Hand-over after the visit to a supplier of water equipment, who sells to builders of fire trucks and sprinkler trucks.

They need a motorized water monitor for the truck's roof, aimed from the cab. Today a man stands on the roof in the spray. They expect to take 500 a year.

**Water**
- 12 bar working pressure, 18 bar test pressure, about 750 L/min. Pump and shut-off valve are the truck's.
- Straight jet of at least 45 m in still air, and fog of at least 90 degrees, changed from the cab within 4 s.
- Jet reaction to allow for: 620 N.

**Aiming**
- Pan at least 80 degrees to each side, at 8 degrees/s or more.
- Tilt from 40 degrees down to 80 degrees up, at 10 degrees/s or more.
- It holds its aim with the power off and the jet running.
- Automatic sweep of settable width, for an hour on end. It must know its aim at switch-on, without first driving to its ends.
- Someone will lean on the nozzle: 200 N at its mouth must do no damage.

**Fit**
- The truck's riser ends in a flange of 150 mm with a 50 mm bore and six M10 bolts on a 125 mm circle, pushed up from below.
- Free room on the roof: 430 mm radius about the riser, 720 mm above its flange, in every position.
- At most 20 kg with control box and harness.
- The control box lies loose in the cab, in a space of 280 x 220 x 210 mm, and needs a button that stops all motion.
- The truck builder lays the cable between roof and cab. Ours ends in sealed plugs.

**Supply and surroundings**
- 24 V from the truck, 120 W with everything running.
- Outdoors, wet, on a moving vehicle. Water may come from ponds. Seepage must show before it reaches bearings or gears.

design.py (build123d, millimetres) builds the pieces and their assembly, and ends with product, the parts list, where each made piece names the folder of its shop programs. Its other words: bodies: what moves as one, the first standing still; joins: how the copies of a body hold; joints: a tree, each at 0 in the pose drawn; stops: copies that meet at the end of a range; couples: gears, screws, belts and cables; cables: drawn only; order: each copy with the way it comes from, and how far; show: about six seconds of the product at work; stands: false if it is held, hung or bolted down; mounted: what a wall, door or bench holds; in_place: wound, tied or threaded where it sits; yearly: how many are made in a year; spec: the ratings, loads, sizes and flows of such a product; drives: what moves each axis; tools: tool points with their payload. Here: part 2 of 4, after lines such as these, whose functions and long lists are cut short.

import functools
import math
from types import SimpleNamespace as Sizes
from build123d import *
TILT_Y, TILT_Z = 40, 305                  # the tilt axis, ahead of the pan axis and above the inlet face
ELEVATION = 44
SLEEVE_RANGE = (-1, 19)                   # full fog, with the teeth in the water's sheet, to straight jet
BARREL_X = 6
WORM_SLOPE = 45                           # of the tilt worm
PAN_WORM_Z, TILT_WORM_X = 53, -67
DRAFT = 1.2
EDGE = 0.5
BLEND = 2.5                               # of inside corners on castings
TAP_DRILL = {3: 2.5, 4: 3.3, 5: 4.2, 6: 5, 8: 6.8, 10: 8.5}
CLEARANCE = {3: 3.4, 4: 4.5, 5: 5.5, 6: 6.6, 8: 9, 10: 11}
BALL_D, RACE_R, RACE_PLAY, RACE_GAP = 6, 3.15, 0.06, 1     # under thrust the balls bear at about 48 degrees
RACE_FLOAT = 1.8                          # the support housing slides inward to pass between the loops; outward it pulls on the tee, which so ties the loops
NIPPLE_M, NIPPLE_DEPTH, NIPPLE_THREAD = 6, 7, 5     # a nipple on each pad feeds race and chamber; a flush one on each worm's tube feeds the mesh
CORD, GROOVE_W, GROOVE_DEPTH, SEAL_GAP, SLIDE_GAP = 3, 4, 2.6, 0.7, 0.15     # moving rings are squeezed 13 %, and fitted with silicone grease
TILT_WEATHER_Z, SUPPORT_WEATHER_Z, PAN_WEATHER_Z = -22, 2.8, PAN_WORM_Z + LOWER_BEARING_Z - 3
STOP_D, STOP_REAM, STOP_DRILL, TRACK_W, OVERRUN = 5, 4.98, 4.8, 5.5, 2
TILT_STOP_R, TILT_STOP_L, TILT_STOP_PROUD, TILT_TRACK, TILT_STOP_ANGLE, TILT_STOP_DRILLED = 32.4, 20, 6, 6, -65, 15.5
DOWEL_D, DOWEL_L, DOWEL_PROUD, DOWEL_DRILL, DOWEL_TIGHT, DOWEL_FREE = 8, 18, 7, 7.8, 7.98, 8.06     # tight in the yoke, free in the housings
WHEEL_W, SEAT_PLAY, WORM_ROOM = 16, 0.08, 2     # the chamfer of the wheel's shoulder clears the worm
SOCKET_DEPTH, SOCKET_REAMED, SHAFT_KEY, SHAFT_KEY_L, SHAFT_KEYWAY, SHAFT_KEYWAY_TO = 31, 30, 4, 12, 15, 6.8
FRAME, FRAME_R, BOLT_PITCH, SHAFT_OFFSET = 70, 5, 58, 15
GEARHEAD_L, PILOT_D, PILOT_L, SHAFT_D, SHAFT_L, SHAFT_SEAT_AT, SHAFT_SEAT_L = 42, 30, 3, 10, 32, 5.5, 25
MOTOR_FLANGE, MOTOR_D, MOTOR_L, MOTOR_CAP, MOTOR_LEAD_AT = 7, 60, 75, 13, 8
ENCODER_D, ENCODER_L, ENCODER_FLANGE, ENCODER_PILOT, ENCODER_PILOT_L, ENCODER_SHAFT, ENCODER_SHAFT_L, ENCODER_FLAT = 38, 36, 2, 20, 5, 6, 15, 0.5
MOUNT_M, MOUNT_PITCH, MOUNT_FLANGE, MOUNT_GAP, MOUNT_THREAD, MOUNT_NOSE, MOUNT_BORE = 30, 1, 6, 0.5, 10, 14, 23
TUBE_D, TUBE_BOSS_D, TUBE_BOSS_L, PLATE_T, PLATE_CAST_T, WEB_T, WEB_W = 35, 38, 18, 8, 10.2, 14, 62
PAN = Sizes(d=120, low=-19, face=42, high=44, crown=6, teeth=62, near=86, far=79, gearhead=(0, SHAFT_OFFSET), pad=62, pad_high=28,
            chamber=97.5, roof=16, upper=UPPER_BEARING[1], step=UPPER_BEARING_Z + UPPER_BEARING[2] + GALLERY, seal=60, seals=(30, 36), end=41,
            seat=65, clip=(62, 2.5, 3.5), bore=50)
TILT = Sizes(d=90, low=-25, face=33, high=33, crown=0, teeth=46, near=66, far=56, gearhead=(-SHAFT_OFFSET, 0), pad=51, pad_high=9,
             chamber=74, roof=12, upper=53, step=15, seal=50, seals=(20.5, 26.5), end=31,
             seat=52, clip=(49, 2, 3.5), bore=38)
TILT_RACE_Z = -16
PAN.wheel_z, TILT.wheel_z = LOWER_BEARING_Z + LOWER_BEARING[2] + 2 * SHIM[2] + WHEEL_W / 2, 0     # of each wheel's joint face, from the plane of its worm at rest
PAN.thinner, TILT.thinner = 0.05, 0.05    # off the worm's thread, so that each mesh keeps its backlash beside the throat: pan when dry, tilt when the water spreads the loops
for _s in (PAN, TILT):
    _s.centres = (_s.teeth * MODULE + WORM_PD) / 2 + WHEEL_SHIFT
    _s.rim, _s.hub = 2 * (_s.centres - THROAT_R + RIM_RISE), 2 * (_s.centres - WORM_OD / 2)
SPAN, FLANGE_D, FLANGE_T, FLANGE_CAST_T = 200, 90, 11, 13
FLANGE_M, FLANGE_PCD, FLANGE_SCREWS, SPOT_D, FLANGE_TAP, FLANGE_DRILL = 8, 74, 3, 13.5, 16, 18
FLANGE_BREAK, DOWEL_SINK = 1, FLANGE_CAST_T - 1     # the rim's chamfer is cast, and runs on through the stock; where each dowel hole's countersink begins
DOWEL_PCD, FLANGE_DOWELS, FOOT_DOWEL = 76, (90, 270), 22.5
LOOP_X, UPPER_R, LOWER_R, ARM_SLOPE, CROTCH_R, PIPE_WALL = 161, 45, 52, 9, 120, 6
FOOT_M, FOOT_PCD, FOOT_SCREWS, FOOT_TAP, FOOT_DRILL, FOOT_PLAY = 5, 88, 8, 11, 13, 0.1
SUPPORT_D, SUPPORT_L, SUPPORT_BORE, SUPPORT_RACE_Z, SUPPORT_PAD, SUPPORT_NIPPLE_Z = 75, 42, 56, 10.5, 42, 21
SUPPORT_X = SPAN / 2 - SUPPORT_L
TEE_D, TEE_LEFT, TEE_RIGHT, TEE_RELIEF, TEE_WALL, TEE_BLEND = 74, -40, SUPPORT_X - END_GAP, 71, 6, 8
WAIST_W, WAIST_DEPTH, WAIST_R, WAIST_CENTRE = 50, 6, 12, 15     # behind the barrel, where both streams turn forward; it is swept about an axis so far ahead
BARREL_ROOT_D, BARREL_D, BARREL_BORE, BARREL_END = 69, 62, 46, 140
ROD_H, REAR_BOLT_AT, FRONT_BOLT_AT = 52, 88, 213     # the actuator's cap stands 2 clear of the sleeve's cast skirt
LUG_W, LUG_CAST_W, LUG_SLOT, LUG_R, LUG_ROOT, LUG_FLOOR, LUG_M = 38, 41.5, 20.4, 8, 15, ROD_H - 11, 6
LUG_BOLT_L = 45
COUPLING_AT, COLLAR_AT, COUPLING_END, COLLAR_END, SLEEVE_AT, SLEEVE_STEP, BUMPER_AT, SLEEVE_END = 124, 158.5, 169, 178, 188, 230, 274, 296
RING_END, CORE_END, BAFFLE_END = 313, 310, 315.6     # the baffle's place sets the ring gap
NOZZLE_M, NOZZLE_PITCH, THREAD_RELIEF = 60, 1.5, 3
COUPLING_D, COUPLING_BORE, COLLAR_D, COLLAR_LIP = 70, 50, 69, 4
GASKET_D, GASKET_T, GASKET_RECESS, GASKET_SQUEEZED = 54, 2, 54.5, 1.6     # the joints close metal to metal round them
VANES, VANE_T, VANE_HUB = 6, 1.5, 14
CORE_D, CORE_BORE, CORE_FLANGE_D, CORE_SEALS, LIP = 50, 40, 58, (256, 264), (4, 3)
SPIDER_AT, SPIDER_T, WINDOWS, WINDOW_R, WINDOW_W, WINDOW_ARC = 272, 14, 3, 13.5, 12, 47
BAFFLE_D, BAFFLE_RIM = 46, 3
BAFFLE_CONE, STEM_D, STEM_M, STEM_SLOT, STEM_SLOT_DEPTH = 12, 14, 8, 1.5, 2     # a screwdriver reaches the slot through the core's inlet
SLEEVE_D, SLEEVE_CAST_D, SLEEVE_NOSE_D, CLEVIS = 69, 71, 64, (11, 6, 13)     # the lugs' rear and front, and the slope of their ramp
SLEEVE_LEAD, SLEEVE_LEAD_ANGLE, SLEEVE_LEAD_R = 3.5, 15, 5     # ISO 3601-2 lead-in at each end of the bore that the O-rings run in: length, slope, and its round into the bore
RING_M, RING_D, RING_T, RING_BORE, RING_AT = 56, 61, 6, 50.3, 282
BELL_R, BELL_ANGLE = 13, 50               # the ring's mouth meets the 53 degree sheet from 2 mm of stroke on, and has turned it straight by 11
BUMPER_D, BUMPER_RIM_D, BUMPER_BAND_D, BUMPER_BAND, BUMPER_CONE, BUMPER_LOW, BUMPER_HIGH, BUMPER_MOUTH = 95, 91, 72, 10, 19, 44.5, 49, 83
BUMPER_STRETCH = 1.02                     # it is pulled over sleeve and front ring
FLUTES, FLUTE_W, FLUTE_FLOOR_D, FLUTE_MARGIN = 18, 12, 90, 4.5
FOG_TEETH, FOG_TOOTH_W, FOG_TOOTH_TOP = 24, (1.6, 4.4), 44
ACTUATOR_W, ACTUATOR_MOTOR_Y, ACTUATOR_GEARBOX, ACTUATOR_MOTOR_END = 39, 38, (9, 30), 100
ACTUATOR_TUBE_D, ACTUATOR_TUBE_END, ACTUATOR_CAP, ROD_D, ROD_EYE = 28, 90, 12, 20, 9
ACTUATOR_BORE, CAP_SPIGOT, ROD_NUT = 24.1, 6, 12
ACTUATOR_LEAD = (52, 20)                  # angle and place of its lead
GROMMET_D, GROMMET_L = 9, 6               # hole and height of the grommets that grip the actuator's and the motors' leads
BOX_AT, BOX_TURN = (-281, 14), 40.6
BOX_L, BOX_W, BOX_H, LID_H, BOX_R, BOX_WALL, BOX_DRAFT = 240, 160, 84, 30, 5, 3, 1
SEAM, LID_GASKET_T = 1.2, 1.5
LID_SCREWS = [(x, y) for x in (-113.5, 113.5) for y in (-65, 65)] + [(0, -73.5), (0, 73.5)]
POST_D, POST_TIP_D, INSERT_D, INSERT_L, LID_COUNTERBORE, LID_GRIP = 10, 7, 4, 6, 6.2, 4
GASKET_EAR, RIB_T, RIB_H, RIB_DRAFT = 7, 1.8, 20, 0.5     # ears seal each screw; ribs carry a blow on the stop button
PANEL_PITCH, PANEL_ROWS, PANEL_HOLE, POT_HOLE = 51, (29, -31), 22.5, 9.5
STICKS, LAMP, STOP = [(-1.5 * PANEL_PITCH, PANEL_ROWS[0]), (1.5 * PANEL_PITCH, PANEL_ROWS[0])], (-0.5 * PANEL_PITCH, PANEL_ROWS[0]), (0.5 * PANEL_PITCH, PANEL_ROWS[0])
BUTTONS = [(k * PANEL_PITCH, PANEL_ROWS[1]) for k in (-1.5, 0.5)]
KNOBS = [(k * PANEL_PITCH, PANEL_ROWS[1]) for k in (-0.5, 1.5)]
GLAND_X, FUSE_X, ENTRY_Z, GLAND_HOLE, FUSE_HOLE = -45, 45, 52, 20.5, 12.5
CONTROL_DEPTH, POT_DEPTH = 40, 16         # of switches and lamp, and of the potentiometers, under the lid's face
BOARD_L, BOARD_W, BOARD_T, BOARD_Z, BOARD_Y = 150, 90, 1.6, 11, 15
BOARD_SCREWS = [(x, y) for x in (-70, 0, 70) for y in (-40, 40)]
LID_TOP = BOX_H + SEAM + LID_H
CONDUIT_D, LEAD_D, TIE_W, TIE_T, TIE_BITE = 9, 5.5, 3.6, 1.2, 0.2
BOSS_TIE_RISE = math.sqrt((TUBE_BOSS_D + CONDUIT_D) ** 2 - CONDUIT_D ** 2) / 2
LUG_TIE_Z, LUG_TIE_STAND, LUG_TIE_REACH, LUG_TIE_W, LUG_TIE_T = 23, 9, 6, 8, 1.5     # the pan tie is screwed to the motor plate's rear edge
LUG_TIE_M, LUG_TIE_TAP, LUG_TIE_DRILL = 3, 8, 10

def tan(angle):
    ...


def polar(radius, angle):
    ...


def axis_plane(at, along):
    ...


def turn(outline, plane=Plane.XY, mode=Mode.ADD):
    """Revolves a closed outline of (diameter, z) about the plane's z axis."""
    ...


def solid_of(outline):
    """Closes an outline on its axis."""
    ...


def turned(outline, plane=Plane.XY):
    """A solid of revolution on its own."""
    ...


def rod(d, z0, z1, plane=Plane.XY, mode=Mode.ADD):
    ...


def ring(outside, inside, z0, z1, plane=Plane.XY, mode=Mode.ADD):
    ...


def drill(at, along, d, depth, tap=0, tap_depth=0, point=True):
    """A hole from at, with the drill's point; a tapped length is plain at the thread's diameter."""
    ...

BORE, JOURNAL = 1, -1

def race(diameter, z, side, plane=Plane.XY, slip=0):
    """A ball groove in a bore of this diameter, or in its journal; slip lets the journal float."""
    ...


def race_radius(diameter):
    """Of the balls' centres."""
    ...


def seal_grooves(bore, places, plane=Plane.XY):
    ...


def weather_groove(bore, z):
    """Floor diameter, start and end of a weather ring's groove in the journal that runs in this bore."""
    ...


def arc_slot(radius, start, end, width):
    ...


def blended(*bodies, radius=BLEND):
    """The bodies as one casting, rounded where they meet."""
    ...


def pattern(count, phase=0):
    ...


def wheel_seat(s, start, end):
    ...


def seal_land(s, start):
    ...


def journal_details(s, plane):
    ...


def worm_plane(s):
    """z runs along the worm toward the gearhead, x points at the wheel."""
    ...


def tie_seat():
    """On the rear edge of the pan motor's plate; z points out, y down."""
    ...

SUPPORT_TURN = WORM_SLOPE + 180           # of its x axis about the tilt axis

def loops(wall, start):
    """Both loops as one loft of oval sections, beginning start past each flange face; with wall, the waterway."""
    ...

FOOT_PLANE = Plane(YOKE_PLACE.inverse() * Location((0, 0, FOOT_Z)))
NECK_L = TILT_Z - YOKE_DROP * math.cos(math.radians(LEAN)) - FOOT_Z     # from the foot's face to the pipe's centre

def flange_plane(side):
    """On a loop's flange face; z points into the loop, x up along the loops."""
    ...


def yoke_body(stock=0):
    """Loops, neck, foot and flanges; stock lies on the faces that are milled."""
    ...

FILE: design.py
def make_yoke():
    with BuildPart() as yoke:
        add(yoke_body())
        add(loops(PIPE_WALL, 0), mode=Mode.SUBTRACT)
        rod(PAN.bore, 0, NECK_L, FOOT_PLANE, Mode.SUBTRACT)
        for side in (1, -1):
            plane = flange_plane(side)
            for angle in pattern(FLANGE_SCREWS):
                turn(solid_of([(CLEARANCE[FLANGE_M], 0), (CLEARANCE[FLANGE_M], FLANGE_T), (SPOT_D, FLANGE_T), (SPOT_D, FLANGE_T + 6)]),
                     plane.shift_origin(plane.from_local_coords((*polar(FLANGE_PCD / 2, angle), 0))), Mode.SUBTRACT)
            for angle in FLANGE_DOWELS:
                turn(solid_of([(DOWEL_TIGHT, 0), (DOWEL_TIGHT, DOWEL_SINK), (DOWEL_TIGHT + 2 * BLEND, DOWEL_SINK + BLEND)]),
                     plane.shift_origin(plane.from_local_coords((*polar(DOWEL_PCD / 2, angle), 0))), Mode.SUBTRACT)
        drill(FOOT_PLANE.from_local_coords((*polar(FOOT_PCD / 2, FOOT_DOWEL), 0)), FOOT_PLANE.z_dir, DOWEL_DRILL, FOOT_DRILL, DOWEL_TIGHT, DOWEL_L - DOWEL_PROUD)
        for angle in pattern(FOOT_SCREWS):
            drill(FOOT_PLANE.from_local_coords((*polar(FOOT_PCD / 2, angle), 0)), FOOT_PLANE.z_dir, TAP_DRILL[FOOT_M], FOOT_DRILL, FOOT_M, FOOT_TAP)
    return yoke.part


# ================================================================ tee and nozzle
ACROSS = Plane((0, 0, 0), x_dir=(0, -1, 0), z_dir=(1, 0, 0))
LEFT_JOURNAL = Plane((TILT_WORM_X, 0, 0), x_dir=(0, 0, 1), z_dir=(-1, 0, 0))
BARREL = Plane((BARREL_X, 0, 0), x_dir=(-1, 0, 0), z_dir=(0, 1, 0))
TEE_END = -TILT_WORM_X + TILT.end
FLOATING_RACE_X = SUPPORT_X + SUPPORT_RACE_Z - RACE_FLOAT / 2
TEE_NECKS, BARREL_NECK = (TEE_LEFT - 10, TEE_RIGHT - 4), COUPLING_AT - 6     # where the cored room meets the bores


def lug_block(at, rear, front, ramp=0):
    """The cast block from which a pair of lugs is milled; z is the barrel's axis, y up."""
    with BuildPart(mode=Mode.PRIVATE) as block:
        height = ROD_H + LUG_R - LUG_ROOT
        toe = front + height * tan(ramp)
        with BuildSketch(Plane.XZ.offset(-LUG_ROOT), mode=Mode.PRIVATE) as foot:
            with Locations((0, at + (toe - rear) / 2)):
                Rectangle(LUG_CAST_W + 2 * height * tan(DRAFT), toe + rear + 2 * height * tan(DRAFT))
        extrude(-foot.sketch.face(), height, taper=DRAFT)
        if ramp:
            split(bisect_by=axis_plane((0, ROD_H + LUG_R, at + front), (0, tan(ramp), 1)), keep=Keep.BOTTOM)
        fillet(block.edges().filter_by(Axis.X).group_by(Axis.Y)[-1], LUG_R - 1)
    return block.part


def machine_lugs(plane, at):
    with BuildSketch(plane.offset(at - 16), mode=Mode.PRIVATE) as cuts:
        with Locations((0, LUG_FLOOR)):
            Rectangle(LUG_SLOT, 30, align=(Align.CENTER, Align.MIN))
            with Locations(*[(side * (LUG_W / 2 + 5), 0) for side in (1, -1)]):
                Rectangle(10, 30, align=(Align.CENTER, Align.MIN))
    extrude(cuts.sketch, 32, mode=Mode.SUBTRACT)
    drill(plane.from_local_coords((-LUG_W / 2, ROD_H, at)), plane.x_dir, LUG_M + 0.1, LUG_W, point=False)


def waist(wall=0):
    """What the saddle behind the barrel takes from the tee; with wall, from its waterway."""
    floor, slope, axis = WAIST_CENTRE + TEE_D / 2 - WAIST_DEPTH - wall, 2 * WAIST_DEPTH / WAIST_W, Axis((0, WAIST_CENTRE, 0), (1, 0, 0))
    with BuildPart(mode=Mode.PRIVATE) as saddle:
        with BuildSketch(Plane((BARREL_X, WAIST_CENTRE, 0)), mode=Mode.PRIVATE) as section:
            Polygon((0, -floor), (-0.6 * WAIST_W, -floor - 0.6 * WAIST_W * slope), (0, -floor - TEE_D / 2), (0.6 * WAIST_W, -floor - 0.6 * WAIST_W * slope), align=None)
            fillet(section.vertices().sort_by(Axis.Y)[-1], WAIST_R + wall)
        revolve(section.sketch.rotate(axis, -60), axis, 120)
    return saddle.part


@functools.cache
def tee_body():
    """The tee as cast, without its journals."""
    with BuildPart(mode=Mode.PRIVATE) as body:
        rod(TEE_D, TEE_LEFT - 10, TEE_RIGHT + 10, ACROSS)
        add(BARREL.location * blended(turned([(BARREL_ROOT_D, 0), (BARREL_ROOT_D, TEE_D / 2 + 10), (BARREL_D, COUPLING_AT - 2)]), lug_block(REAR_BOLT_AT, LUG_R + 3, LUG_R - 1)))
        fillet(body.edges(Select.NEW), TEE_BLEND)
        add(waist(), mode=Mode.SUBTRACT)
        split(bisect_by=Plane.YZ.offset(TEE_RIGHT), keep=Keep.BOTTOM)
        split(bisect_by=Plane.YZ.offset(TEE_LEFT), keep=Keep.TOP)
    return body.part


def tee_waterway(stock=0, prints=0):
    """The room inside; with stock and prints, the sand core that forms it."""
    wide, end, mouth, root = TEE_D - 2 * TEE_WALL, TILT.bore - 2 * stock, BARREL_BORE - 2 * stock, BARREL_ROOT_D - 2 * TEE_WALL
    with BuildPart(mode=Mode.PRIVATE) as room:
        turn(solid_of([(end, -TEE_END - prints), (end, TEE_NECKS[0] - 2 * stock), (wide, TEE_NECKS[0] + wide - TILT.bore),
                       (wide, TEE_NECKS[1] - wide + TILT.bore), (end, TEE_NECKS[1] + 2 * stock), (end, TEE_END + prints)]), ACROSS)
        turn(solid_of([(root, 0), (root, TEE_D / 2 + 10), (BARREL_BORE + 4, BARREL_NECK - 4), (mouth, BARREL_NECK + 2 * stock), (mouth, BARREL_END + prints)]), BARREL)
        add(waist(TEE_WALL), mode=Mode.SUBTRACT)
    return room.part


def left_journal_outline():
    collar, shoulder, step = TILT.chamber - RACE_GAP, -WHEEL_W / 2, TILT.step - 1
    return [(TEE_RELIEF, TILT_WORM_X - TEE_LEFT), (TEE_RELIEF, TILT.low), (collar, TILT.low), (collar, shoulder - WORM_ROOM), (collar - 2 * WORM_ROOM, shoulder),
            *wheel_seat(TILT, shoulder, step), *seal_land(TILT, step)]


def right_journal_outline():
    step, land = -TILT_WORM_X + TILT.step - RACE_FLOAT - EDGE, TILT.seal - SEAL_GAP
    return [(SUPPORT_BORE - RACE_GAP, TEE_RIGHT), (SUPPORT_BORE - RACE_GAP, step - EDGE), (SUPPORT_BORE - RACE_GAP - 2 * EDGE, step),
            (land, step), (land, TEE_END - 1.5), (land - 1.5, TEE_END)]


def male_thread(d, start, end):
    """A nozzle thread with its relief at start and its chamfer at end."""
    root = d - 2.4
    return [(root, start), (root, start + THREAD_RELIEF), (d, start + THREAD_RELIEF), (d, end - 1), (d - 2, end)]


def female_thread(d, start, end):
    """A nozzle thread with its mouth at start and its relief at end."""
    way = math.copysign(1, end - start)
    return [(d + 1, start), (d, start + way * EDGE), (d, end - way * THREAD_RELIEF), (d + 0.6, end - way * THREAD_RELIEF), (d + 0.6, end)]


def make_tee():
    with BuildPart() as tee:
        add(tee_body())
        turn(solid_of(left_journal_outline()), LEFT_JOURNAL)
        turn(solid_of(right_journal_outline()), ACROSS)
        turn(solid_of(male_thread(NOZZLE_M, COUPLING_AT - 2, BARREL_END)), BARREL)
        add(tee_waterway(), mode=Mode.SUBTRACT)
        journal_details(TILT, LEFT_JOURNAL)
        race(TILT.chamber, TILT_RACE_Z, JOURNAL, LEFT_JOURNAL)
        race(SUPPORT_BORE, FLOATING_RACE_X, JOURNAL, ACROSS, RACE_FLOAT)
        ring(TILT.chamber, *weather_groove(TILT.chamber, TILT_WEATHER_Z), LEFT_JOURNAL, Mode.SUBTRACT)
        ring(SUPPORT_BORE, *weather_groove(SUPPORT_BORE, SUPPORT_X + SUPPORT_WEATHER_Z), ACROSS, Mode.SUBTRACT)
        seal_grooves(TILT.seal, [z - TILT_WORM_X for z in TILT.seals], ACROSS)
        drill((TEE_RIGHT, *polar(TILT_STOP_R, TILT_STOP_ANGLE)), (-1, 0, 0), STOP_DRILL, TILT_STOP_DRILLED, STOP_REAM, TILT_STOP_L - TILT_STOP_PROUD)
        machine_lugs(BARREL, REAR_BOLT_AT)
    return tee.part


# The nozzle's pieces are built along z at their places on the barrel.
# Coupling and collar are tightened with a strap wrench, the front ring with an expanding mandrel in its bore.
COUPLING_SEAT = BARREL_END + GASKET_SQUEEZED
CORE_AT, CORE_SEAT = COUPLING_END, COUPLING_END - GASKET_SQUEEZED
STRAIGHTENER_L = CORE_SEAT - COUPLING_SEAT     # it is clamped between the two gaskets


def coupling_outline():
    return [(COUPLING_D - 3, COUPLING_AT), (COUPLING_D, COUPLING_AT + 1.5), (COUPLING_D, COLLAR_AT - 2 * EDGE), (COUPLING_D - 2 * EDGE, COLLAR_AT - EDGE),
            *male_thread(NOZZLE_M, COLLAR_AT - EDGE, COUPLING_END)]


def coupling_bore():
    return [*female_thread(NOZZLE_M, COUPLING_AT, BARREL_END), (GASKET_RECESS, BARREL_END), (GASKET_RECESS, COUPLING_SEAT), (COUPLING_BORE, COUPLING_SEAT),
            (COUPLING_BORE, CORE_SEAT), (GASKET_RECESS, CORE_SEAT), (GASKET_RECESS, COUPLING_END)]


def make_barrel_coupling():
    with BuildPart() as coupling:
        turn(coupling_outline() + coupling_bore()[::-1])
    return coupling.part


def straightener_section():
    outside = COUPLING_BORE / 2 - 0.3
    with BuildSketch(mode=Mode.PRIVATE) as section:
        Circle(outside)
        Circle(outside - VANE_T, mode=Mode.SUBTRACT)
        with PolarLocations(0, VANES):
            Rectangle(outside - VANE_T / 2, VANE_T, align=(Align.MIN, Align.CENTER))
        Circle(VANE_HUB / 2)
        Circle(VANE_HUB / 2 - VANE_T, mode=Mode.SUBTRACT)
        fillet([v for v in section.vertices() if VANE_HUB / 2 - 0.1 < math.hypot(v.X, v.Y) < outside - 0.1 and abs(v.Y) > 1e-6], 0.8)
    return section.sketch


def make_straightener():
    with BuildPart() as straightener:
        extrude(straightener_section(), STRAIGHTENER_L)
    return straightener.part


def make_nozzle_gasket():
    with BuildPart() as gasket:
        ring(GASKET_D, BARREL_BORE, 0, GASKET_T)
    return gasket.part


def collar_outline():
    return [(COLLAR_D - 2 * EDGE, COLLAR_AT), (COLLAR_D, COLLAR_AT + EDGE), (COLLAR_D, COLLAR_END - 2), (COLLAR_D - 4, COLLAR_END)]


def collar_bore():
    lip = COLLAR_END - COLLAR_LIP
    return [*female_thread(NOZZLE_M, COLLAR_AT, lip - 2), (CORE_FLANGE_D + 0.4, lip - 2), (CORE_FLANGE_D + 0.4, lip), (CORE_D + 1.4, lip),
            (CORE_D + 0.4, lip + EDGE), (CORE_D + 0.4, COLLAR_END)]


def make_nozzle_collar():
    with BuildPart() as collar:
        turn(collar_outline() + collar_bore()[::-1])
    return collar.part


def core_outline():
    land, lip = CORE_D - SLIDE_GAP, COLLAR_END - COLLAR_LIP
    return [(CORE_FLANGE_D - 2 * EDGE, CORE_AT), (CORE_FLANGE_D, CORE_AT + EDGE), (CORE_FLANGE_D, lip), (land, lip), (land, CORE_END - 1), (land - 0.8, CORE_END)]


def core_inlet():
    return [(CORE_BORE + 6, CORE_AT), (CORE_BORE, CORE_AT + 5), (CORE_BORE, SPIDER_AT)]


def core_mouth():
    return [(CORE_BORE, SPIDER_AT + SPIDER_T), (CORE_BORE, CORE_END - LIP[1]), (CORE_BORE + 2 * LIP[0], CORE_END)]


def make_nozzle_core():
    with BuildPart() as core:
        turn(solid_of(core_outline()))
        turn(solid_of(core_inlet()), mode=Mode.SUBTRACT)
        turn(solid_of(core_mouth()), mode=Mode.SUBTRACT)
        seal_grooves(CORE_D, CORE_SEALS)
        rod(STEM_M, SPIDER_AT, SPIDER_AT + SPIDER_T, mode=Mode.SUBTRACT)
        for angle in pattern(WINDOWS):
            extrude(Pos(Z=SPIDER_AT) * arc_slot(WINDOW_R, angle - WINDOW_ARC / 2, angle + WINDOW_ARC / 2, WINDOW_W), SPIDER_T, (0, 0, 1), mode=Mode.SUBTRACT)
    return core.part


STEM_RELIEF = (STEM_M - 1.8, SPIDER_AT + SPIDER_T - 2, SPIDER_AT + SPIDER_T)


def baffle_outline():
    rim, seat = BAFFLE_END - BAFFLE_RIM, SPIDER_AT + SPIDER_T
    return [(STEM_M - 2, SPIDER_AT), (STEM_M, SPIDER_AT + 1), (STEM_M, seat), (STEM_D, seat), (STEM_D, rim - BAFFLE_CONE), (BAFFLE_D, rim),
            (BAFFLE_D, BAFFLE_END - EDGE), (BAFFLE_D - 2 * EDGE, BAFFLE_END)]


def make_baffle():
    with BuildPart() as baffle:
        turn(solid_of(baffle_outline()))
        ring(STEM_M + 1, *STEM_RELIEF, mode=Mode.SUBTRACT)
        with Locations((0, 0, SPIDER_AT)):
            Box(STEM_M + 1, STEM_SLOT, STEM_SLOT_DEPTH, align=(Align.CENTER, Align.CENTER, Align.MIN), mode=Mode.SUBTRACT)
    return baffle.part


def sleeve_outline():
    """The turned part of the outside, ahead of the lugs."""
    return [(SLEEVE_CAST_D, SLEEVE_STEP), (SLEEVE_D, SLEEVE_STEP + 1), (SLEEVE_D, BUMPER_AT - EDGE), (SLEEVE_D - 2 * EDGE, BUMPER_AT), (SLEEVE_NOSE_D, BUMPER_AT),
            (SLEEVE_NOSE_D, SLEEVE_END - 1), (SLEEVE_NOSE_D - 2, SLEEVE_END)]


SLEEVE_MOUTH = CORE_D + 2 * SLEEVE_LEAD * tan(SLEEVE_LEAD_ANGLE)


def sleeve_bore():
    return [(SLEEVE_MOUTH, SLEEVE_AT), (CORE_D, SLEEVE_AT + SLEEVE_LEAD), (CORE_D, RING_AT - SLEEVE_LEAD), (SLEEVE_MOUTH, RING_AT),
            *female_thread(RING_M, SLEEVE_END, RING_AT)[::-1]]


def with_clevis(outline):
    return blended(turned(outline), lug_block(FRONT_BOLT_AT, *CLEVIS))


def make_sleeve():
    with BuildPart() as sleeve:
        add(with_clevis([(SLEEVE_CAST_D - 3, SLEEVE_AT), (SLEEVE_CAST_D, SLEEVE_AT + 1.5), *sleeve_outline()]))
        turn(solid_of(sleeve_bore()), mode=Mode.SUBTRACT)
        fillet(sleeve.edges(Select.LAST).filter_by(GeomType.CIRCLE).group_by(SortBy.RADIUS)[0], SLEEVE_LEAD_R)
        machine_lugs(Plane.XY, FRONT_BOLT_AT)
    return sleeve.part


RING_FLANGE = RING_END - RING_T


def front_ring_outline():
    return [(RING_M - 2, RING_AT), (RING_M, RING_AT + 1), (RING_M, RING_FLANGE), (RING_D, RING_FLANGE), (RING_D, RING_END)]


def bell_ends():
    """Where the round mouth leaves the bore, and where it meets the face."""
    back, length = polar(BELL_R, BELL_ANGLE)
    return (RING_BORE, RING_END - length), (RING_BORE + 2 * (BELL_R - back), RING_END)


def make_front_ring():
    throat, rim = [(d / 2, z) for d, z in bell_ends()]
    with BuildPart() as front:
        with BuildSketch(Plane.XZ):
            with BuildLine():
                Polyline(throat, (RING_BORE / 2, RING_AT), *[(d / 2, z) for d, z in front_ring_outline()], rim)
                RadiusArc(throat, rim, BELL_R)
            make_face()
        revolve(axis=Axis.Z)
    return front.part


BUMPER_LIP = (SLEEVE_END - BUMPER_AT, RING_FLANGE - BUMPER_AT)


def saddle(low):
    """Cuts down to this height at top and bottom of the mouth, and leaves a horn at each side."""
    rise = BUMPER_HIGH - BUMPER_LOW
    radius = ((BUMPER_RIM_D / 2) ** 2 + rise ** 2) / (2 * rise)
    rod(2 * radius, -BUMPER_D, BUMPER_D, Plane((0, 0, low + radius), x_dir=(1, 0, 0), z_dir=(0, 1, 0)), Mode.SUBTRACT)


def make_bumper():
    """z = 0 at its rear face."""
    bore, lip = round(SLEEVE_NOSE_D / BUMPER_STRETCH, 1), round(RING_M / BUMPER_STRETCH, 1)
    with BuildPart(mode=Mode.PRIVATE) as flutes:
        with BuildSketch(Plane.XY.offset(BUMPER_CONE + 3)):
            with PolarLocations(FLUTE_FLOOR_D / 2 + 3, FLUTES):
                RectangleRounded(6, FLUTE_W, 1.5)
        extrude(amount=BUMPER_HIGH - BUMPER_CONE)
        saddle(BUMPER_LOW - FLUTE_MARGIN)
    with BuildPart() as bumper:
        turn([(bore, 0), (BUMPER_BAND_D - 1, 0), (BUMPER_BAND_D, BUMPER_BAND), (BUMPER_D - 3, BUMPER_CONE - 2), (BUMPER_D, BUMPER_CONE + 2),
              (BUMPER_RIM_D, BUMPER_HIGH + 1), (BUMPER_MOUTH + 2, BUMPER_HIGH + 1), (BUMPER_MOUTH, BUMPER_LOW - 3),
              (RING_D + 0.2, BUMPER_LIP[1] + 2), (RING_D + 0.2, BUMPER_LIP[1]), (lip, BUMPER_LIP[1]), (lip, BUMPER_LIP[0]), (bore, BUMPER_LIP[0])])
        with BuildSketch(Plane.XY.offset(BUMPER_LIP[1] + 1), mode=Mode.PRIVATE) as teeth:
            ends = list(zip((RING_D / 2 + 0.4, BUMPER_MOUTH / 2 + 1.5), FOG_TOOTH_W))
            with PolarLocations(0, FOG_TEETH):
                Polygon(*[(r, -width / 2) for r, width in ends], *[(r, width / 2) for r, width in ends[::-1]], align=None)
        extrude(teeth.sketch, FOG_TOOTH_TOP - BUMPER_LIP[1] - 1, taper=1)
        add(flutes.part, mode=Mode.SUBTRACT)
        saddle(BUMPER_LOW)
    return bumper.part


# ================================================================ control box
def tray(height, inset):
    """Half of the enclosure, from its rim at z = 0 down to its closed end; with inset, the room in it."""
    with BuildPart(mode=Mode.PRIVATE) as shell:
        with BuildSketch(mode=Mode.PRIVATE) as rim:
            RectangleRounded(BOX_L - 2 * inset, BOX_W - 2 * inset, BOX_R - inset / 2)
        extrude(-rim.sketch.face(), height - inset, taper=BOX_DRAFT)
        fillet(shell.edges().group_by(Axis.Z)[0], 1.5 - inset / 6)
    return shell.part


def post_core():
    """Cores a screw post out from below."""
    return [(6.5, -BOX_H), (5.2, -INSERT_L - 4)]


def lid_screw_hole():
    return [(LID_COUNTERBORE + 0.5, -LID_H), (LID_COUNTERBORE, -LID_GRIP), (CLEARANCE[3], -LID_GRIP), (CLEARANCE[3], 0)]


@functools.cache
def box_moulding():
    """z = 0 at the rim."""
    floor, boss = BOX_WALL - BOX_H, BOARD_Z - BOX_H
    with BuildPart(mode=Mode.PRIVATE) as box:
        add(tray(BOX_H, 0))
        add(tray(BOX_H, BOX_WALL), mode=Mode.SUBTRACT)
        for at in LID_SCREWS:
            turn(solid_of([(POST_D + 1.4, floor - 1), (POST_D, 0)]), Plane((*at, 0)))
        add(tray(BOX_H, 0), mode=Mode.INTERSECT)
        for at in LID_SCREWS:
            post = Plane((*at, 0))
            turn(solid_of([(POST_TIP_D, -1), (POST_TIP_D, 0), (POST_TIP_D - 0.1, SEAM)]), post)
            turn(solid_of([(INSERT_D, SEAM - INSERT_L - 2), (INSERT_D, SEAM)]), post, Mode.SUBTRACT)
            turn(solid_of(post_core()), post, Mode.SUBTRACT)
        for x, y in BOARD_SCREWS:
            post = Plane((x, y + BOARD_Y, 0))
            turn(solid_of([(8, floor - 1), (7.6, boss)]), post)
            rod(INSERT_D, boss - INSERT_L - 2, boss, post, Mode.SUBTRACT)
    return box.part


def entry_plane(x):
    """On the near wall's outside, in the box's own frame; z points out."""
    out = Vector(0, -1, -tan(BOX_DRAFT)).normalized()
    return Plane((x, -BOX_W / 2 + (BOX_H - ENTRY_Z) * tan(BOX_DRAFT), ENTRY_Z - BOX_H), x_dir=(1, 0, 0), z_dir=out)


def make_box():
    with BuildPart() as box:
        add(box_moulding())
        for x, d in ((GLAND_X, GLAND_HOLE), (FUSE_X, FUSE_HOLE)):
            rod(d, -BOX_WALL - 1, 1, entry_plane(x), Mode.SUBTRACT)
    return box.part


@functools.cache
def lid_moulding():
    """z = 0 at the rim; the panel lies below, as it is moulded."""
    with BuildPart(mode=Mode.PRIVATE) as lid:
        add(tray(LID_H, 0))
        add(tray(LID_H, BOX_WALL), mode=Mode.SUBTRACT)
        ribs = [((0, -sum(PANEL_ROWS) / 2), BOX_L - BOX_WALL, RIB_T)] + [((k * PANEL_PITCH, 0), RIB_T, BOX_W - BOX_WALL) for k in (-1, 0, 1)]
        for at, length, width in ribs:
            with BuildSketch(Plane((*at, BOX_WALL - LID_H)), mode=Mode.PRIVATE) as root:
                Rectangle(length, width)
            extrude(root.sketch, RIB_H, taper=RIB_DRAFT)
        for at in LID_SCREWS:
            post = Plane((*at, 0))
            turn(solid_of([(POST_D + 1, BOX_WALL - LID_H - 1), (POST_D + 0.4, 0)]), post)
            turn(solid_of(lid_screw_hole()), post, Mode.SUBTRACT)
    return lid.part


PANEL_HOLES = [((x, -y), PANEL_HOLE) for x, y in (*STICKS, LAMP, STOP, *BUTTONS)] + [((x, -y), POT_HOLE) for x, y in KNOBS]


def make_lid():
    with BuildPart() as lid:
        add(lid_moulding())
        for at, d in PANEL_HOLES:
            rod(d, -LID_H, BOX_WALL - LID_H, Plane((*at, 0)), Mode.SUBTRACT)
    return lid.part


def gasket_window():
    """Corners (x, y, radius), counter-clockwise; the window passes inside all six screws."""
    (x, y), middle = LID_SCREWS[3], LID_SCREWS[-1][1]
    right, top, inner, outer = BOX_L / 2 - BOX_WALL, BOX_W / 2 - BOX_WALL, 2, GASKET_EAR - 2
    quarter = [(right, y - GASKET_EAR, inner), (x - GASKET_EAR, y - GASKET_EAR, outer), (x - GASKET_EAR, top, inner), (GASKET_EAR, top, inner), (GASKET_EAR, middle - GASKET_EAR, outer)]
    half = quarter + [(-x, y, r) for x, y, r in quarter[::-1]]
    return half + [(-x, -y, r) for x, y, r in half]


def make_lid_gasket():
    with BuildPart() as gasket:
        with BuildSketch(mode=Mode.PRIVATE) as window:
            Polygon(*[corner[:2] for corner in gasket_window()], align=None)
            for x, y, radius in gasket_window():
                fillet(window.vertices().sort_by_distance((x, y, 0))[0], radius)
        with BuildSketch():
            RectangleRounded(BOX_L, BOX_W, BOX_R)
            add(window.sketch, mode=Mode.SUBTRACT)
            with Locations(*LID_SCREWS):
                Circle(POST_TIP_D / 2, mode=Mode.SUBTRACT)
        extrude(amount=LID_GASKET_T)
    return gasket.part


def make_control_board():
    with BuildPart() as board:
        with BuildSketch():
            Rectangle(BOARD_L, BOARD_W)
            with Locations(*BOARD_SCREWS):
                Circle(1.6, mode=Mode.SUBTRACT)
        extrude(amount=BOARD_T)
    return board.part


# ================================================================ standard parts
def hexagon(across, z0, z1, mode=Mode.ADD):
    with BuildSketch(Plane.XY.offset(z0), mode=Mode.PRIVATE) as flats:
        RegularPolygon(across / 2, 6, major_radius=False)
    extrude(flats.sketch, z1 - z0, mode=mode)

def chamfered_hexagon(across, z0, z1):
    hexagon(across, z0, z1)
    turn([(across, z1), (across * 1.2, z1 - across * 0.08), (across * 1.2, z1)], mode=Mode.SUBTRACT)
    turn([(across, z0), (across * 1.2, z0), (across * 1.2, z0 + across * 0.08)], mode=Mode.SUBTRACT)


def cross_screw_head(d, height, plane):
    """A pan head on a bought unit."""
    turn(solid_of([(d, -0.5), (d, 0.6 * height), (0.6 * d, height)]), plane)
    with BuildSketch(plane.offset(height), mode=Mode.PRIVATE) as cross:
        Rectangle(d / 2, d / 8)
        Rectangle(d / 8, d / 2)
    extrude(cross.sketch, -0.6 * height, mode=Mode.SUBTRACT)


def shank(d, length):
    tip = min(0.6, 0.12 * d)
    return [(d - 2 * tip, -length), (d, tip - length), (d, 0)]


def make_cap_screw(d, length):
    head, key = {3: (5.5, 2.5), 4: (7, 3), 5: (8.5, 4), 8: (13, 6)}[d]
    with BuildPart() as screw:
        turn(solid_of([*shank(d, length), (head, 0), (head, 0.9 * d), (0.9 * head, d)]))
        hexagon(key, 0.45 * d, d, Mode.SUBTRACT)
    return screw.part


def make_set_screw(d, length):
    with BuildPart() as screw:
        turn(solid_of(shank(d, length)))
        hexagon(d / 2, -0.39 * length, 0, Mode.SUBTRACT)
    return screw.part


def make_lug_bolt():
    with BuildPart() as bolt:
        chamfered_hexagon(10, 1, 6)
        turn(solid_of([*shank(LUG_M, LUG_BOLT_L), (14, 0), (14, 1.1), (9.5, 2)]))
    return bolt.part


def make_nut(d, across, height, collar=0):
    with BuildPart() as nut:
        chamfered_hexagon(across, 0, height)
        if collar:
            turn(solid_of([(across - 0.6, height), (across - 2, height + collar)]))
        rod(d, 0, height + collar, mode=Mode.SUBTRACT)
    return nut.part


def make_ring(outside, inside, z0, z1):
    with BuildPart() as part:
        ring(outside, inside, z0, z1)
    return part.part


def make_outer_ring(bore, outside, width, inner):
    with BuildPart() as outer:
        ring(outside, inner + 0.1, 0, width)
        ring(inner + 1, inner - 1.4, width / 4, 3 * width / 4)
    return outer.part


def make_inner_ring(bore, outside, width, inner):
    with BuildPart() as grooved:
        ring(inner, bore, 0, width)
        ring(inner + 1, inner - 1.5, width / 4 - 0.05, 3 * width / 4 + 0.05, mode=Mode.SUBTRACT)
    return grooved.part


def make_ball():
    with BuildPart() as ball:
        Sphere(BALL_D / 2)
    return ball.part


def make_o_ring(bore, cord=CORD):
    with BuildPart() as seal:
        Torus((bore + cord) / 2, cord / 2)
    return seal.part


def make_dowel(d, length):
    with BuildPart() as pin:
        turn(solid_of([(0.8 * d, 0), (d, d / 10), (d, length - d / 10), (0.8 * d, length)]))
    return pin.part


def make_pull_dowel():
    """Its thread takes a puller."""
    with BuildPart() as pin:
        add(make_dowel(DOWEL_D, DOWEL_L))
        drill((0, 0, DOWEL_L), (0, 0, -1), TAP_DRILL[5], 10)
    return pin.part


def make_key(width, length):
    with BuildPart() as key:
        with BuildSketch():
            SlotOverall(length, width)
        extrude(amount=width)
    return key.part


def make_circlip(groove, thickness, ear):
    spread = math.degrees(math.asin(1.5 * ear / (groove / 2 + ear)))
    with BuildPart() as clip:
        with BuildSketch():
            with Locations((0.3 * ear, 0)):
                Circle(groove / 2 + 1.1 * ear)
            with Locations(*[polar(groove / 2 + 0.9 * ear, 180 + side * spread) for side in (1, -1)]):
                Circle(ear)
                Circle(0.35 * ear, mode=Mode.SUBTRACT)
            Circle(groove / 2, mode=Mode.SUBTRACT)
            Rectangle(groove, 0.8 * ear, align=(Align.MAX, Align.CENTER), mode=Mode.SUBTRACT)
        extrude(amount=thickness)
    return clip.part


def make_grease_nipple():
    with BuildPart() as nipple:
        chamfered_hexagon(8, 0, 3.5)
        turn(solid_of([*shank(NIPPLE_M, NIPPLE_THREAD), (NIPPLE_M, 3.5), (4.6, 6), (4.6, 7.5), (6.5, 9), (6.5, 10.5), (4, 12.5)]))
        rod(1.5, -NIPPLE_THREAD, 12.5, mode=Mode.SUBTRACT)
    return nipple.part


def make_flush_nipple():
    with BuildPart() as nipple:
        chamfered_hexagon(7, 0, 3)
        turn(solid_of(shank(NIPPLE_M, NIPPLE_THREAD)))
        turn(solid_of([(1.5, -NIPPLE_THREAD), (1.5, 1.5), (5, 3)]), mode=Mode.SUBTRACT)
    return nipple.part


# ================================================================ bought units
# The gearmotor: z runs along the output shaft from the gearhead's face; the motor lies on +x.
MOTOR_AXIS = Plane((SHAFT_OFFSET, 0, 0))
MOTOR_FRONT = -GEARHEAD_L - MOTOR_FLANGE
MOTOR_REAR = MOTOR_FRONT - MOTOR_L
MOTOR_LEAD_PLANE = axis_plane((MOTOR_D / 2, 0, MOTOR_REAR + MOTOR_LEAD_AT), (1, 0, 0))     # about the motor's own axis
FRAME_BOLTS = [(SHAFT_OFFSET + i * BOLT_PITCH / 2, k * BOLT_PITCH / 2) for i in (1, -1) for k in (1, -1)]


def frame(z0, z1):
    with BuildSketch(Plane.XY.offset(z0), mode=Mode.PRIVATE) as square:
        with Locations((SHAFT_OFFSET, 0)):
            RectangleRounded(FRAME, FRAME, FRAME_R)
        with Locations(*FRAME_BOLTS):
            Circle(CLEARANCE[5] / 2, mode=Mode.SUBTRACT)
    extrude(square.sketch, z1 - z0)


def make_gearhead():
    with BuildPart() as case:
        frame(-GEARHEAD_L, 0)
        rod(PILOT_D - 0.04, 0, PILOT_L)
        rod(23, PILOT_L - 1, PILOT_L, mode=Mode.SUBTRACT)
        rod(SHAFT_D + 0.06, -12, PILOT_L, mode=Mode.SUBTRACT)
        rod(62, -GEARHEAD_L, -12, MOTOR_AXIS, Mode.SUBTRACT)
    return case.part


def make_gearhead_shaft():
    with BuildPart() as shaft:
        turn(solid_of([(21, 0.1 - GEARHEAD_L), (21, -12.1), (SHAFT_D - 0.02, -12.1), (SHAFT_D - 0.02, SHAFT_L - EDGE), (SHAFT_D - 1, SHAFT_L)]))     # its gears
        with BuildSketch(shaft_key_plane(SHAFT_SEAT_L), mode=Mode.PRIVATE) as seat:
            SlotOverall(SHAFT_SEAT_L, SHAFT_KEY)
        extrude(seat.sketch, SHAFT_KEY, mode=Mode.SUBTRACT)
    return shaft.part


def shaft_key_plane(length):
    """The floor of the shaft's key seat, at the middle of a key that lies at its inner end."""
    return Plane((SHAFT_D / 2 - 2.5, 0, SHAFT_SEAT_AT + length / 2), x_dir=(0, 0, 1), z_dir=(1, 0, 0))


def make_motor_flange():
    with BuildPart() as flange:
        frame(MOTOR_FRONT, -GEARHEAD_L)
        rod(8.06, MOTOR_FRONT, -GEARHEAD_L, MOTOR_AXIS, Mode.SUBTRACT)
    return flange.part


def make_motor_can():
    """About its own axis."""
    with BuildPart() as can:
        ring(MOTOR_D, MOTOR_D - 6, MOTOR_REAR, MOTOR_FRONT)
        ring(MOTOR_D - 6, 39, MOTOR_REAR + 20, MOTOR_FRONT - 8)     # its magnets
        rod(GROMMET_D, -5, 1, MOTOR_LEAD_PLANE, Mode.SUBTRACT)
    return can.part


def make_motor_end_cap():
    end = MOTOR_REAR - MOTOR_CAP
    with BuildPart() as cap:
        turn(solid_of([(MOTOR_D - 3, end), (MOTOR_D, end + 1.5), (MOTOR_D, MOTOR_REAR)]), MOTOR_AXIS)
        rod(8.06, end + 4, MOTOR_REAR, MOTOR_AXIS, Mode.SUBTRACT)
        for side in (1, -1):
            with Locations((SHAFT_OFFSET + side * (MOTOR_D / 2 - 2), 0, end)):
                Box(14, 10, 5, align=(Align.CENTER, Align.CENTER, Align.MIN), mode=Mode.SUBTRACT)
            turn(solid_of([(4, end + 2), (7, end + 3), (7, end + 5)]), Plane((SHAFT_OFFSET + side * (MOTOR_D / 2 - 4.5), 0, 0)))
    return cap.part


def make_armature():
    with BuildPart() as armature:
        turn(solid_of([(8, MOTOR_REAR - 8), (8, MOTOR_REAR + 0.1), (18, MOTOR_REAR + 0.1), (18, MOTOR_REAR + 14), (32, MOTOR_REAR + 16), (38, MOTOR_REAR + 21),
                       (38, MOTOR_FRONT - 9), (32, MOTOR_FRONT - 4), (12, MOTOR_FRONT - 3), (12, MOTOR_FRONT - 0.1), (8, MOTOR_FRONT - 0.1), (8, -26)]), MOTOR_AXIS)
    return armature.part


# The encoder: z = 0 at its face, the shaft on +z.
ENCODER_LEAD_Z = 9 - ENCODER_L
COVER_SCREWS = [axis_plane((*polar(ENCODER_D / 2, angle), -ENCODER_FLANGE - 2.2), (*polar(1, angle), 0)) for angle in pattern(3, 60)]


def make_encoder_flange():
    with BuildPart() as flange:
        turn(solid_of([(ENCODER_D, -ENCODER_FLANGE), (ENCODER_D, 0), (ENCODER_PILOT - 0.04, 0), (ENCODER_PILOT - 0.04, ENCODER_PILOT_L)]))
        ring(ENCODER_D - 6, ENCODER_D - 10, -6, -ENCODER_FLANGE)     # the cover's seat
        for screw in COVER_SCREWS:
            rod(2, -6, 0, screw, Mode.SUBTRACT)
        rod(ENCODER_SHAFT + 0.06, -ENCODER_FLANGE, ENCODER_PILOT_L, mode=Mode.SUBTRACT)
    return flange.part


def make_encoder_cover():
    with BuildPart() as cover:
        rod(ENCODER_D, -ENCODER_L, -ENCODER_FLANGE)
        fillet(cover.edges().group_by(Axis.Z)[0], 2)
        turn(solid_of([(10, ENCODER_D / 2 - 2), (9, ENCODER_D / 2 + 4)]), axis_plane((0, 0, ENCODER_LEAD_Z), (-1, 0, 0)))
        rod(ENCODER_D - 6, -8, -ENCODER_FLANGE, mode=Mode.SUBTRACT)
        for screw in COVER_SCREWS:
            rod(2, -5, -1, screw)
            cross_screw_head(4, 0.8, screw)
    return cover.part


def make_encoder_shaft():
    with BuildPart() as shaft:
        turn(solid_of([(30, -7.9), (30, -6.5), (10, -6.5), (10, -ENCODER_FLANGE - 0.1), (ENCODER_SHAFT - 0.02, -ENCODER_FLANGE - 0.1),
                       (ENCODER_SHAFT - 0.02, ENCODER_PILOT_L + ENCODER_SHAFT_L)]))
        with Locations((0, ENCODER_SHAFT / 2 - ENCODER_FLAT, ENCODER_PILOT_L + 2)):
            Box(ENCODER_SHAFT, 1, ENCODER_SHAFT_L, align=(Align.CENTER, Align.MIN, Align.MIN), mode=Mode.SUBTRACT)
    return shaft.part


ROD_END = FRONT_BOLT_AT - REAR_BOLT_AT + ROD_EYE
LEAD_SCREW_END = ACTUATOR_TUBE_END - CAP_SPIGOT
ROD_NUT_END = LEAD_SCREW_END - SLEEVE_RANGE[1]
ACTUATOR_LEAD_PLANE = axis_plane((0, ACTUATOR_MOTOR_Y, ACTUATOR_LEAD[1]), (*polar(1, 90 + ACTUATOR_LEAD[0]), 0))


def make_actuator_case():
    rear, front = ACTUATOR_GEARBOX
    motor = Plane((0, ACTUATOR_MOTOR_Y, 0))
    with BuildPart() as case:
        with BuildSketch(Plane.XY.offset(rear), mode=Mode.PRIVATE) as gearbox:
            with Locations((0, -ACTUATOR_TUBE_D / 2)):
                Rectangle(ACTUATOR_W, ACTUATOR_TUBE_D / 2 + ACTUATOR_MOTOR_Y + ACTUATOR_W / 2, align=(Align.CENTER, Align.MIN))
            fillet(gearbox.vertices().group_by(Axis.Y)[-1], ACTUATOR_W / 2 - 0.1)
            fillet(gearbox.vertices().group_by(Axis.Y)[0], 12)
        extrude(gearbox.sketch, front - rear)
        with BuildSketch(Plane.XY.offset(rear + 13), mode=Mode.PRIVATE) as seam:
            add(gearbox.sketch_local)
            offset(amount=-0.5, mode=Mode.SUBTRACT)
        extrude(seam.sketch, 0.6, mode=Mode.SUBTRACT)
        with BuildSketch(Plane.YZ, mode=Mode.PRIVATE) as eye:
            Circle(LUG_R)
            Rectangle(2 * LUG_R, rear, align=(Align.CENTER, Align.MIN))
            Circle(LUG_M / 2 + 0.05, mode=Mode.SUBTRACT)
        extrude(eye.sketch, ROD_D / 2, both=True)
        turn(solid_of([(ACTUATOR_W - 4, front), (ACTUATOR_W - 4, front + 2), (ACTUATOR_W - 1, front + 2.5), (ACTUATOR_W - 1, ACTUATOR_MOTOR_END - 3),
                       (ACTUATOR_W - 3, ACTUATOR_MOTOR_END - 3), (ACTUATOR_W - 3, ACTUATOR_MOTOR_END - 2), (ACTUATOR_W, ACTUATOR_MOTOR_END - 2),
                       (ACTUATOR_W, ACTUATOR_MOTOR_END), (13, ACTUATOR_MOTOR_END + 0.5), (12, ACTUATOR_MOTOR_END + 3)]), motor)
        for side in (1, -1):
            cross_screw_head(5.5, 2.5, Plane((0, ACTUATOR_MOTOR_Y + side * 14.5, ACTUATOR_MOTOR_END)))
            drill((side * ACTUATOR_W / 2, ACTUATOR_MOTOR_Y, ACTUATOR_MOTOR_END - 22), (-side, 0, 0), 2.5, 1.5, point=False)     # stakes of the magnets
        notch = Plane((0, ACTUATOR_MOTOR_Y + 16, rear + 3), z_dir=(0, 0, -1))     # for the gearbox's screw
        rod(10, 0, 3, notch, Mode.SUBTRACT)
        cross_screw_head(5.5, 2.5, notch)
        drill((ACTUATOR_W / 2, 0, rear + 7), (-1, 0, 0), 5, 1.5, point=False)
        rod(GROMMET_D, ACTUATOR_W / 2 - 4, ACTUATOR_W, ACTUATOR_LEAD_PLANE, Mode.SUBTRACT)
        ring(ACTUATOR_TUBE_D, ACTUATOR_BORE, front, ACTUATOR_TUBE_END)
        rod(8, front, LEAD_SCREW_END)     # the lead screw
    return case.part


def make_actuator_cap():
    with BuildPart() as cap:
        start, end = ACTUATOR_TUBE_END - CAP_SPIGOT, ACTUATOR_TUBE_END + ACTUATOR_CAP
        turn([(ROD_D + 0.1, start), (ACTUATOR_BORE, start), (ACTUATOR_BORE, ACTUATOR_TUBE_END), (ACTUATOR_TUBE_D + 1, ACTUATOR_TUBE_END),
              (ACTUATOR_TUBE_D + 1, end - 1.5), (ACTUATOR_TUBE_D - 2, end), (ROD_D + 0.1, end)])
    return cap.part


def make_actuator_rod():
    with BuildPart() as ram:
        turn(solid_of([(24, ROD_NUT_END - ROD_NUT), (24, ROD_NUT_END), (ROD_D, ROD_NUT_END), (ROD_D, ROD_END - 1), (ROD_D - 2, ROD_END)]))
        rod(8.2, ROD_NUT_END - ROD_NUT, LEAD_SCREW_END - SLEEVE_RANGE[0], mode=Mode.SUBTRACT)
        drill((-ROD_D, 0, ROD_END - ROD_EYE), (1, 0, 0), LUG_M + 0.1, 2 * ROD_D, point=False)
    return ram.part


def make_grommet():
    """z = 0 on the wall."""
    with BuildPart() as grommet:
        chamfered_hexagon(12, 0, 3.5)
        turn(solid_of([(GROMMET_D, -4), (GROMMET_D, 3.5), (11, 3.5), (10, GROMMET_L)]))
    return grommet.part


# Panel units: z = 0 on the panel's face.
def control_barrel():
    return [(19, -CONTROL_DEPTH), (19, -16), (22, -15), (22, 0)]


def make_button_body():
    with BuildPart() as body:
        turn([(0, -CONTROL_DEPTH), *control_barrel(), (29, 0), (29, 8), (27, 10.5), (23.5, 10.5), (23.5, 4), (0, 4)])
    return body.part


def make_button_cap():
    return turned([(22.6, 4), (22.6, 9.5), (21, 10.2)])


def make_lamp_body():
    return turned([*control_barrel(), (29, 0), (29, 5)])


def make_lamp_lens():
    return turned([(27, 5), (26, 12), (23, 14)])


def make_stop_body():
    return turned([*control_barrel(), (29, 0), (29, 10), (24, 12), (24, 21)])


def make_stop_head():
    return turned([(27, 21), (39, 25), (40, 27), (40, 31), (37, 34), (26, 36), (10, 36.8)])


def make_stick_body():
    return turned([*control_barrel(), (29, 0), (29, 5), (27, 6)])


def make_stick_lever():
    folds = [(d + wave, z + step) for d, z in ((26, 6), (24, 13), (21, 20), (18, 27)) for wave, step in ((-3, 0), (0, 2), (0, 4))]
    return turned([*folds, (12, 35), (12, 40), (15, 56), (15, 61), (13, 64), (7, 65.5)])


def make_potentiometer():
    return turned([(24, -POT_DEPTH), (24, -BOX_WALL), (9, -BOX_WALL), (9, 5), (6, 5), (6, 14)])


def make_knob():
    with BuildPart() as knob:
        turn(solid_of([(27, 0.6), (27, 3), (20, 6), (19, 16)]))
        with BuildSketch(Plane.XY.offset(6.5), mode=Mode.PRIVATE) as flutes:
            with PolarLocations(13, 7):
                Circle(4.5)
        extrude(flutes.sketch, 10, mode=Mode.SUBTRACT)
        turn(solid_of([(15, 0.6), (15, 3), (10, 5.5), (6, 5.5), (6, 14)]), mode=Mode.SUBTRACT)
        with BuildSketch(Plane.YZ, mode=Mode.PRIVATE) as pointer:
            Polygon((14, 2.1), (14, 6.5), (10, 6.5), (10, 5.5), align=None)
        extrude(pointer.sketch, 0.5, both=True, mode=Mode.SUBTRACT)
    return knob.part


def make_knob_cap():
    return turned([(14, 16), (13.5, 16.6)])


def make_gland():
    with BuildPart() as gland:
        chamfered_hexagon(24, 0, 5)
        hexagon(24, 8, 20)
        turn(solid_of([(20, -11), (20, 20), (23.5, 20), (21, 25), (16, 27)]))
        rod(13, -11, 27, mode=Mode.SUBTRACT)
    return gland.part


def make_fuse_holder():
    with BuildPart() as holder:
        turn(solid_of([(10, -30), (10, -12), (12, -11), (12, 0), (16, 0), (16, 3), (13, 3), (13, 13), (11, 14)]))
        with BuildSketch(Plane.XY.offset(5), mode=Mode.PRIVATE) as ribs:
            with PolarLocations(6.5, 8):
                Circle(1)
        extrude(ribs.sketch, 7)
    return holder.part


def make_connector(length, width, height, hood):
    """A sealed plug lying along x from its rear at x = 0, with a hood at its mouth and a latch on top."""
    with BuildPart() as plug:
        with BuildSketch(Plane.YZ):
            RectangleRounded(width - 3, height - 3, 3)
        extrude(amount=length)
        with BuildSketch(Plane.YZ.offset(length - hood)):
            RectangleRounded(width, height, 4)
        extrude(amount=hood)
        with Locations((length / 2, 0, height / 2 - 2)):
            Box(0.6 * length, 6, 4, align=(Align.CENTER, Align.CENTER, Align.MIN))
    return plug.part


def bundle(count, d):
    """Where so many cables lie in a tie."""
    return [polar(d / 2 / math.sin(math.pi / count), angle) for angle in pattern(count)]


def make_cable_tie(count, d):
    """Drawn tight round its bundle; the head lies between the first two cables."""
    core, tight = bundle(count, d), d / 2 - TIE_BITE
    with BuildPart() as tie:
        with BuildSketch():
            for grow, mode in ((tight + TIE_T, Mode.ADD), (tight, Mode.SUBTRACT)):
                SlotCenterToCenter(d, 2 * grow, mode=mode) if count == 2 else offset(Polygon(*core, align=None, mode=Mode.PRIVATE), grow, mode=mode)
            with PolarLocations(d / 2 * tan(90 - 180 / count) + tight, 1, 180 / count):
                Rectangle(5, 6, align=(Align.MIN, Align.CENTER))
        extrude(amount=TIE_W / 2, both=True)
    return tie.part


def make_lug_tie():
    """A tie for two conduits, with a lug for its screw."""
    with BuildPart() as tie:
        add(make_cable_tie(2, CONDUIT_D))
        with Locations((0, -LUG_TIE_STAND, -TIE_W / 2)):
            Box(LUG_TIE_W, LUG_TIE_STAND - CONDUIT_D / 2, TIE_W, align=(Align.CENTER, Align.MIN, Align.MIN))
            Box(LUG_TIE_W, LUG_TIE_T, LUG_TIE_REACH + (LUG_TIE_W + TIE_W) / 2, align=(Align.CENTER, Align.MIN, Align.MIN))
        drill((0, -LUG_TIE_STAND, LUG_TIE_REACH), (0, 1, 0), CLEARANCE[LUG_TIE_M], LUG_TIE_T, point=False)
    return tie.part


def make_boss_tie():
    """Round two conduits and the tilt worm's boss."""
    with BuildPart() as tie:
        with BuildSketch(mode=Mode.PRIVATE) as bound:
            SlotCenterToCenter(CONDUIT_D, CONDUIT_D - 2 * TIE_BITE)
            with Locations((0, -BOSS_TIE_RISE)):
                Circle(TUBE_BOSS_D / 2)
            make_hull()
        with BuildSketch():
            offset(bound.sketch, TIE_T)
            add(bound.sketch, mode=Mode.SUBTRACT)
            with Locations((0, CONDUIT_D / 2)):
                Rectangle(6, 5, align=(Align.CENTER, Align.MIN))
        extrude(amount=TIE_W / 2, both=True)
    return tie.part


# ================================================================ places
def about_tilt(x, angle, side=1):
    """A frame on the tilt axis whose z points to that side, and whose x lies at angle above the forward direction."""
    return Plane((x, TILT_Y, TILT_Z), x_dir=(0, *polar(1, angle)), z_dir=(side, 0, 0)).location


PAN.place = Location((0, 0, PAN_WORM_Z))
TILT.place = about_tilt(TILT_WORM_X, WORM_SLOPE + 180, -1)
SUPPORT_PLACE = about_tilt(SUPPORT_X, SUPPORT_TURN)
TEE_PLACE = Location((0, TILT_Y, TILT_Z), (ELEVATION, 0, 0))
NOZZLE_PLACE = TEE_PLACE * BARREL.location
ACTUATOR_PLACE = NOZZLE_PLACE * Pos(0, ROD_H, REAR_BOLT_AT)
PAN.journal, TILT.journal = PAN.place, TEE_PLACE * LEFT_JOURNAL.location
PAN.wheel_turn, TILT.wheel_turn = 0, WORM_SLOPE + 180 - (ELEVATION + 90)     # of the wheel's keyway in its housing
PAN.motor_turn, TILT.motor_turn = 90, 0
PAN.encoder_turn, TILT.encoder_turn = 120, 0
PAN.lead_turn, TILT.lead_turn = -45, -90
FLIP = Rot(180, 0, 0)
for _s in (PAN, TILT):
    _s.axis = _s.place * worm_plane(_s).location
    _tooth = (_s.wheel_turn - 90) / 360 * _s.teeth     # how far a tooth stands past the worm, in pitches
    _s.worm_turn = Rot(Z=360 * (_tooth % 1))
    _s.worm = _s.axis * _s.worm_turn
    _s.motor = _s.axis * Pos(Z=_s.near) * FLIP * Rot(Z=_s.motor_turn)
    _s.can = _s.motor * MOTOR_AXIS.location * Rot(Z=_s.lead_turn)
    _s.shaft = _s.worm * Pos(Z=_s.near) * FLIP
    _s.mount = _s.axis * Pos(Z=-_s.far - MOUNT_GAP - MOUNT_FLANGE) * Rot(Z=_s.encoder_turn)
    _s.encoder_shaft = _s.worm * Pos(Z=-_s.far - MOUNT_GAP - MOUNT_FLANGE)
DRIVES = (PAN, TILT)
BOX_PLACE = Location((*BOX_AT, 0), (0, 0, BOX_TURN))
RIM_PLACE, PANEL_PLACE = BOX_PLACE * Pos(Z=BOX_H), BOX_PLACE * Pos(Z=LID_TOP)
BOARD_PLACE = BOX_PLACE * Pos(0, BOARD_Y, BOARD_Z)

# Ball rows: the housing's frame, the bore, the row's z, the pad's height
ROWS = [(TILT.place, TILT.chamber, TILT_RACE_Z, TILT.pad), (SUPPORT_PLACE, SUPPORT_BORE, SUPPORT_RACE_Z, SUPPORT_PAD)]
OUTWARD = Rot(90, 0, 0)                   # turns z toward a housing's pad


def ball_angles(bore):
    """From the filling hole round the race; the first ball goes farthest."""
    return pattern(int(math.pi / math.asin((BALL_D + 0.06) / 2 / race_radius(bore))))[::-1]


def on_pad(pad, z):
    return Pos(0, -pad, z) * OUTWARD


def point(place, *at):
    return [round(v, 3) for v in (place * Pos(*at)).position]


def way(place, *along):
    return [round(v, 5) for v in (place * Pos(*along)).position - place.position]


# ================================================================ wiring
SUPPLY_PLUG_PLACE = Location((-155, -260, 9), (0, 0, 177))
SERVICE_PLUG_PLACE = Location((-136, -274, 8), (0, 0, 228))
HARNESS_PLACE, HARNESS_L, HARNESS_W, HARNESS_H = Location((-86, -198, 13)), 30, 34, 26
TIE_SEAT = PAN.place * tie_seat().location
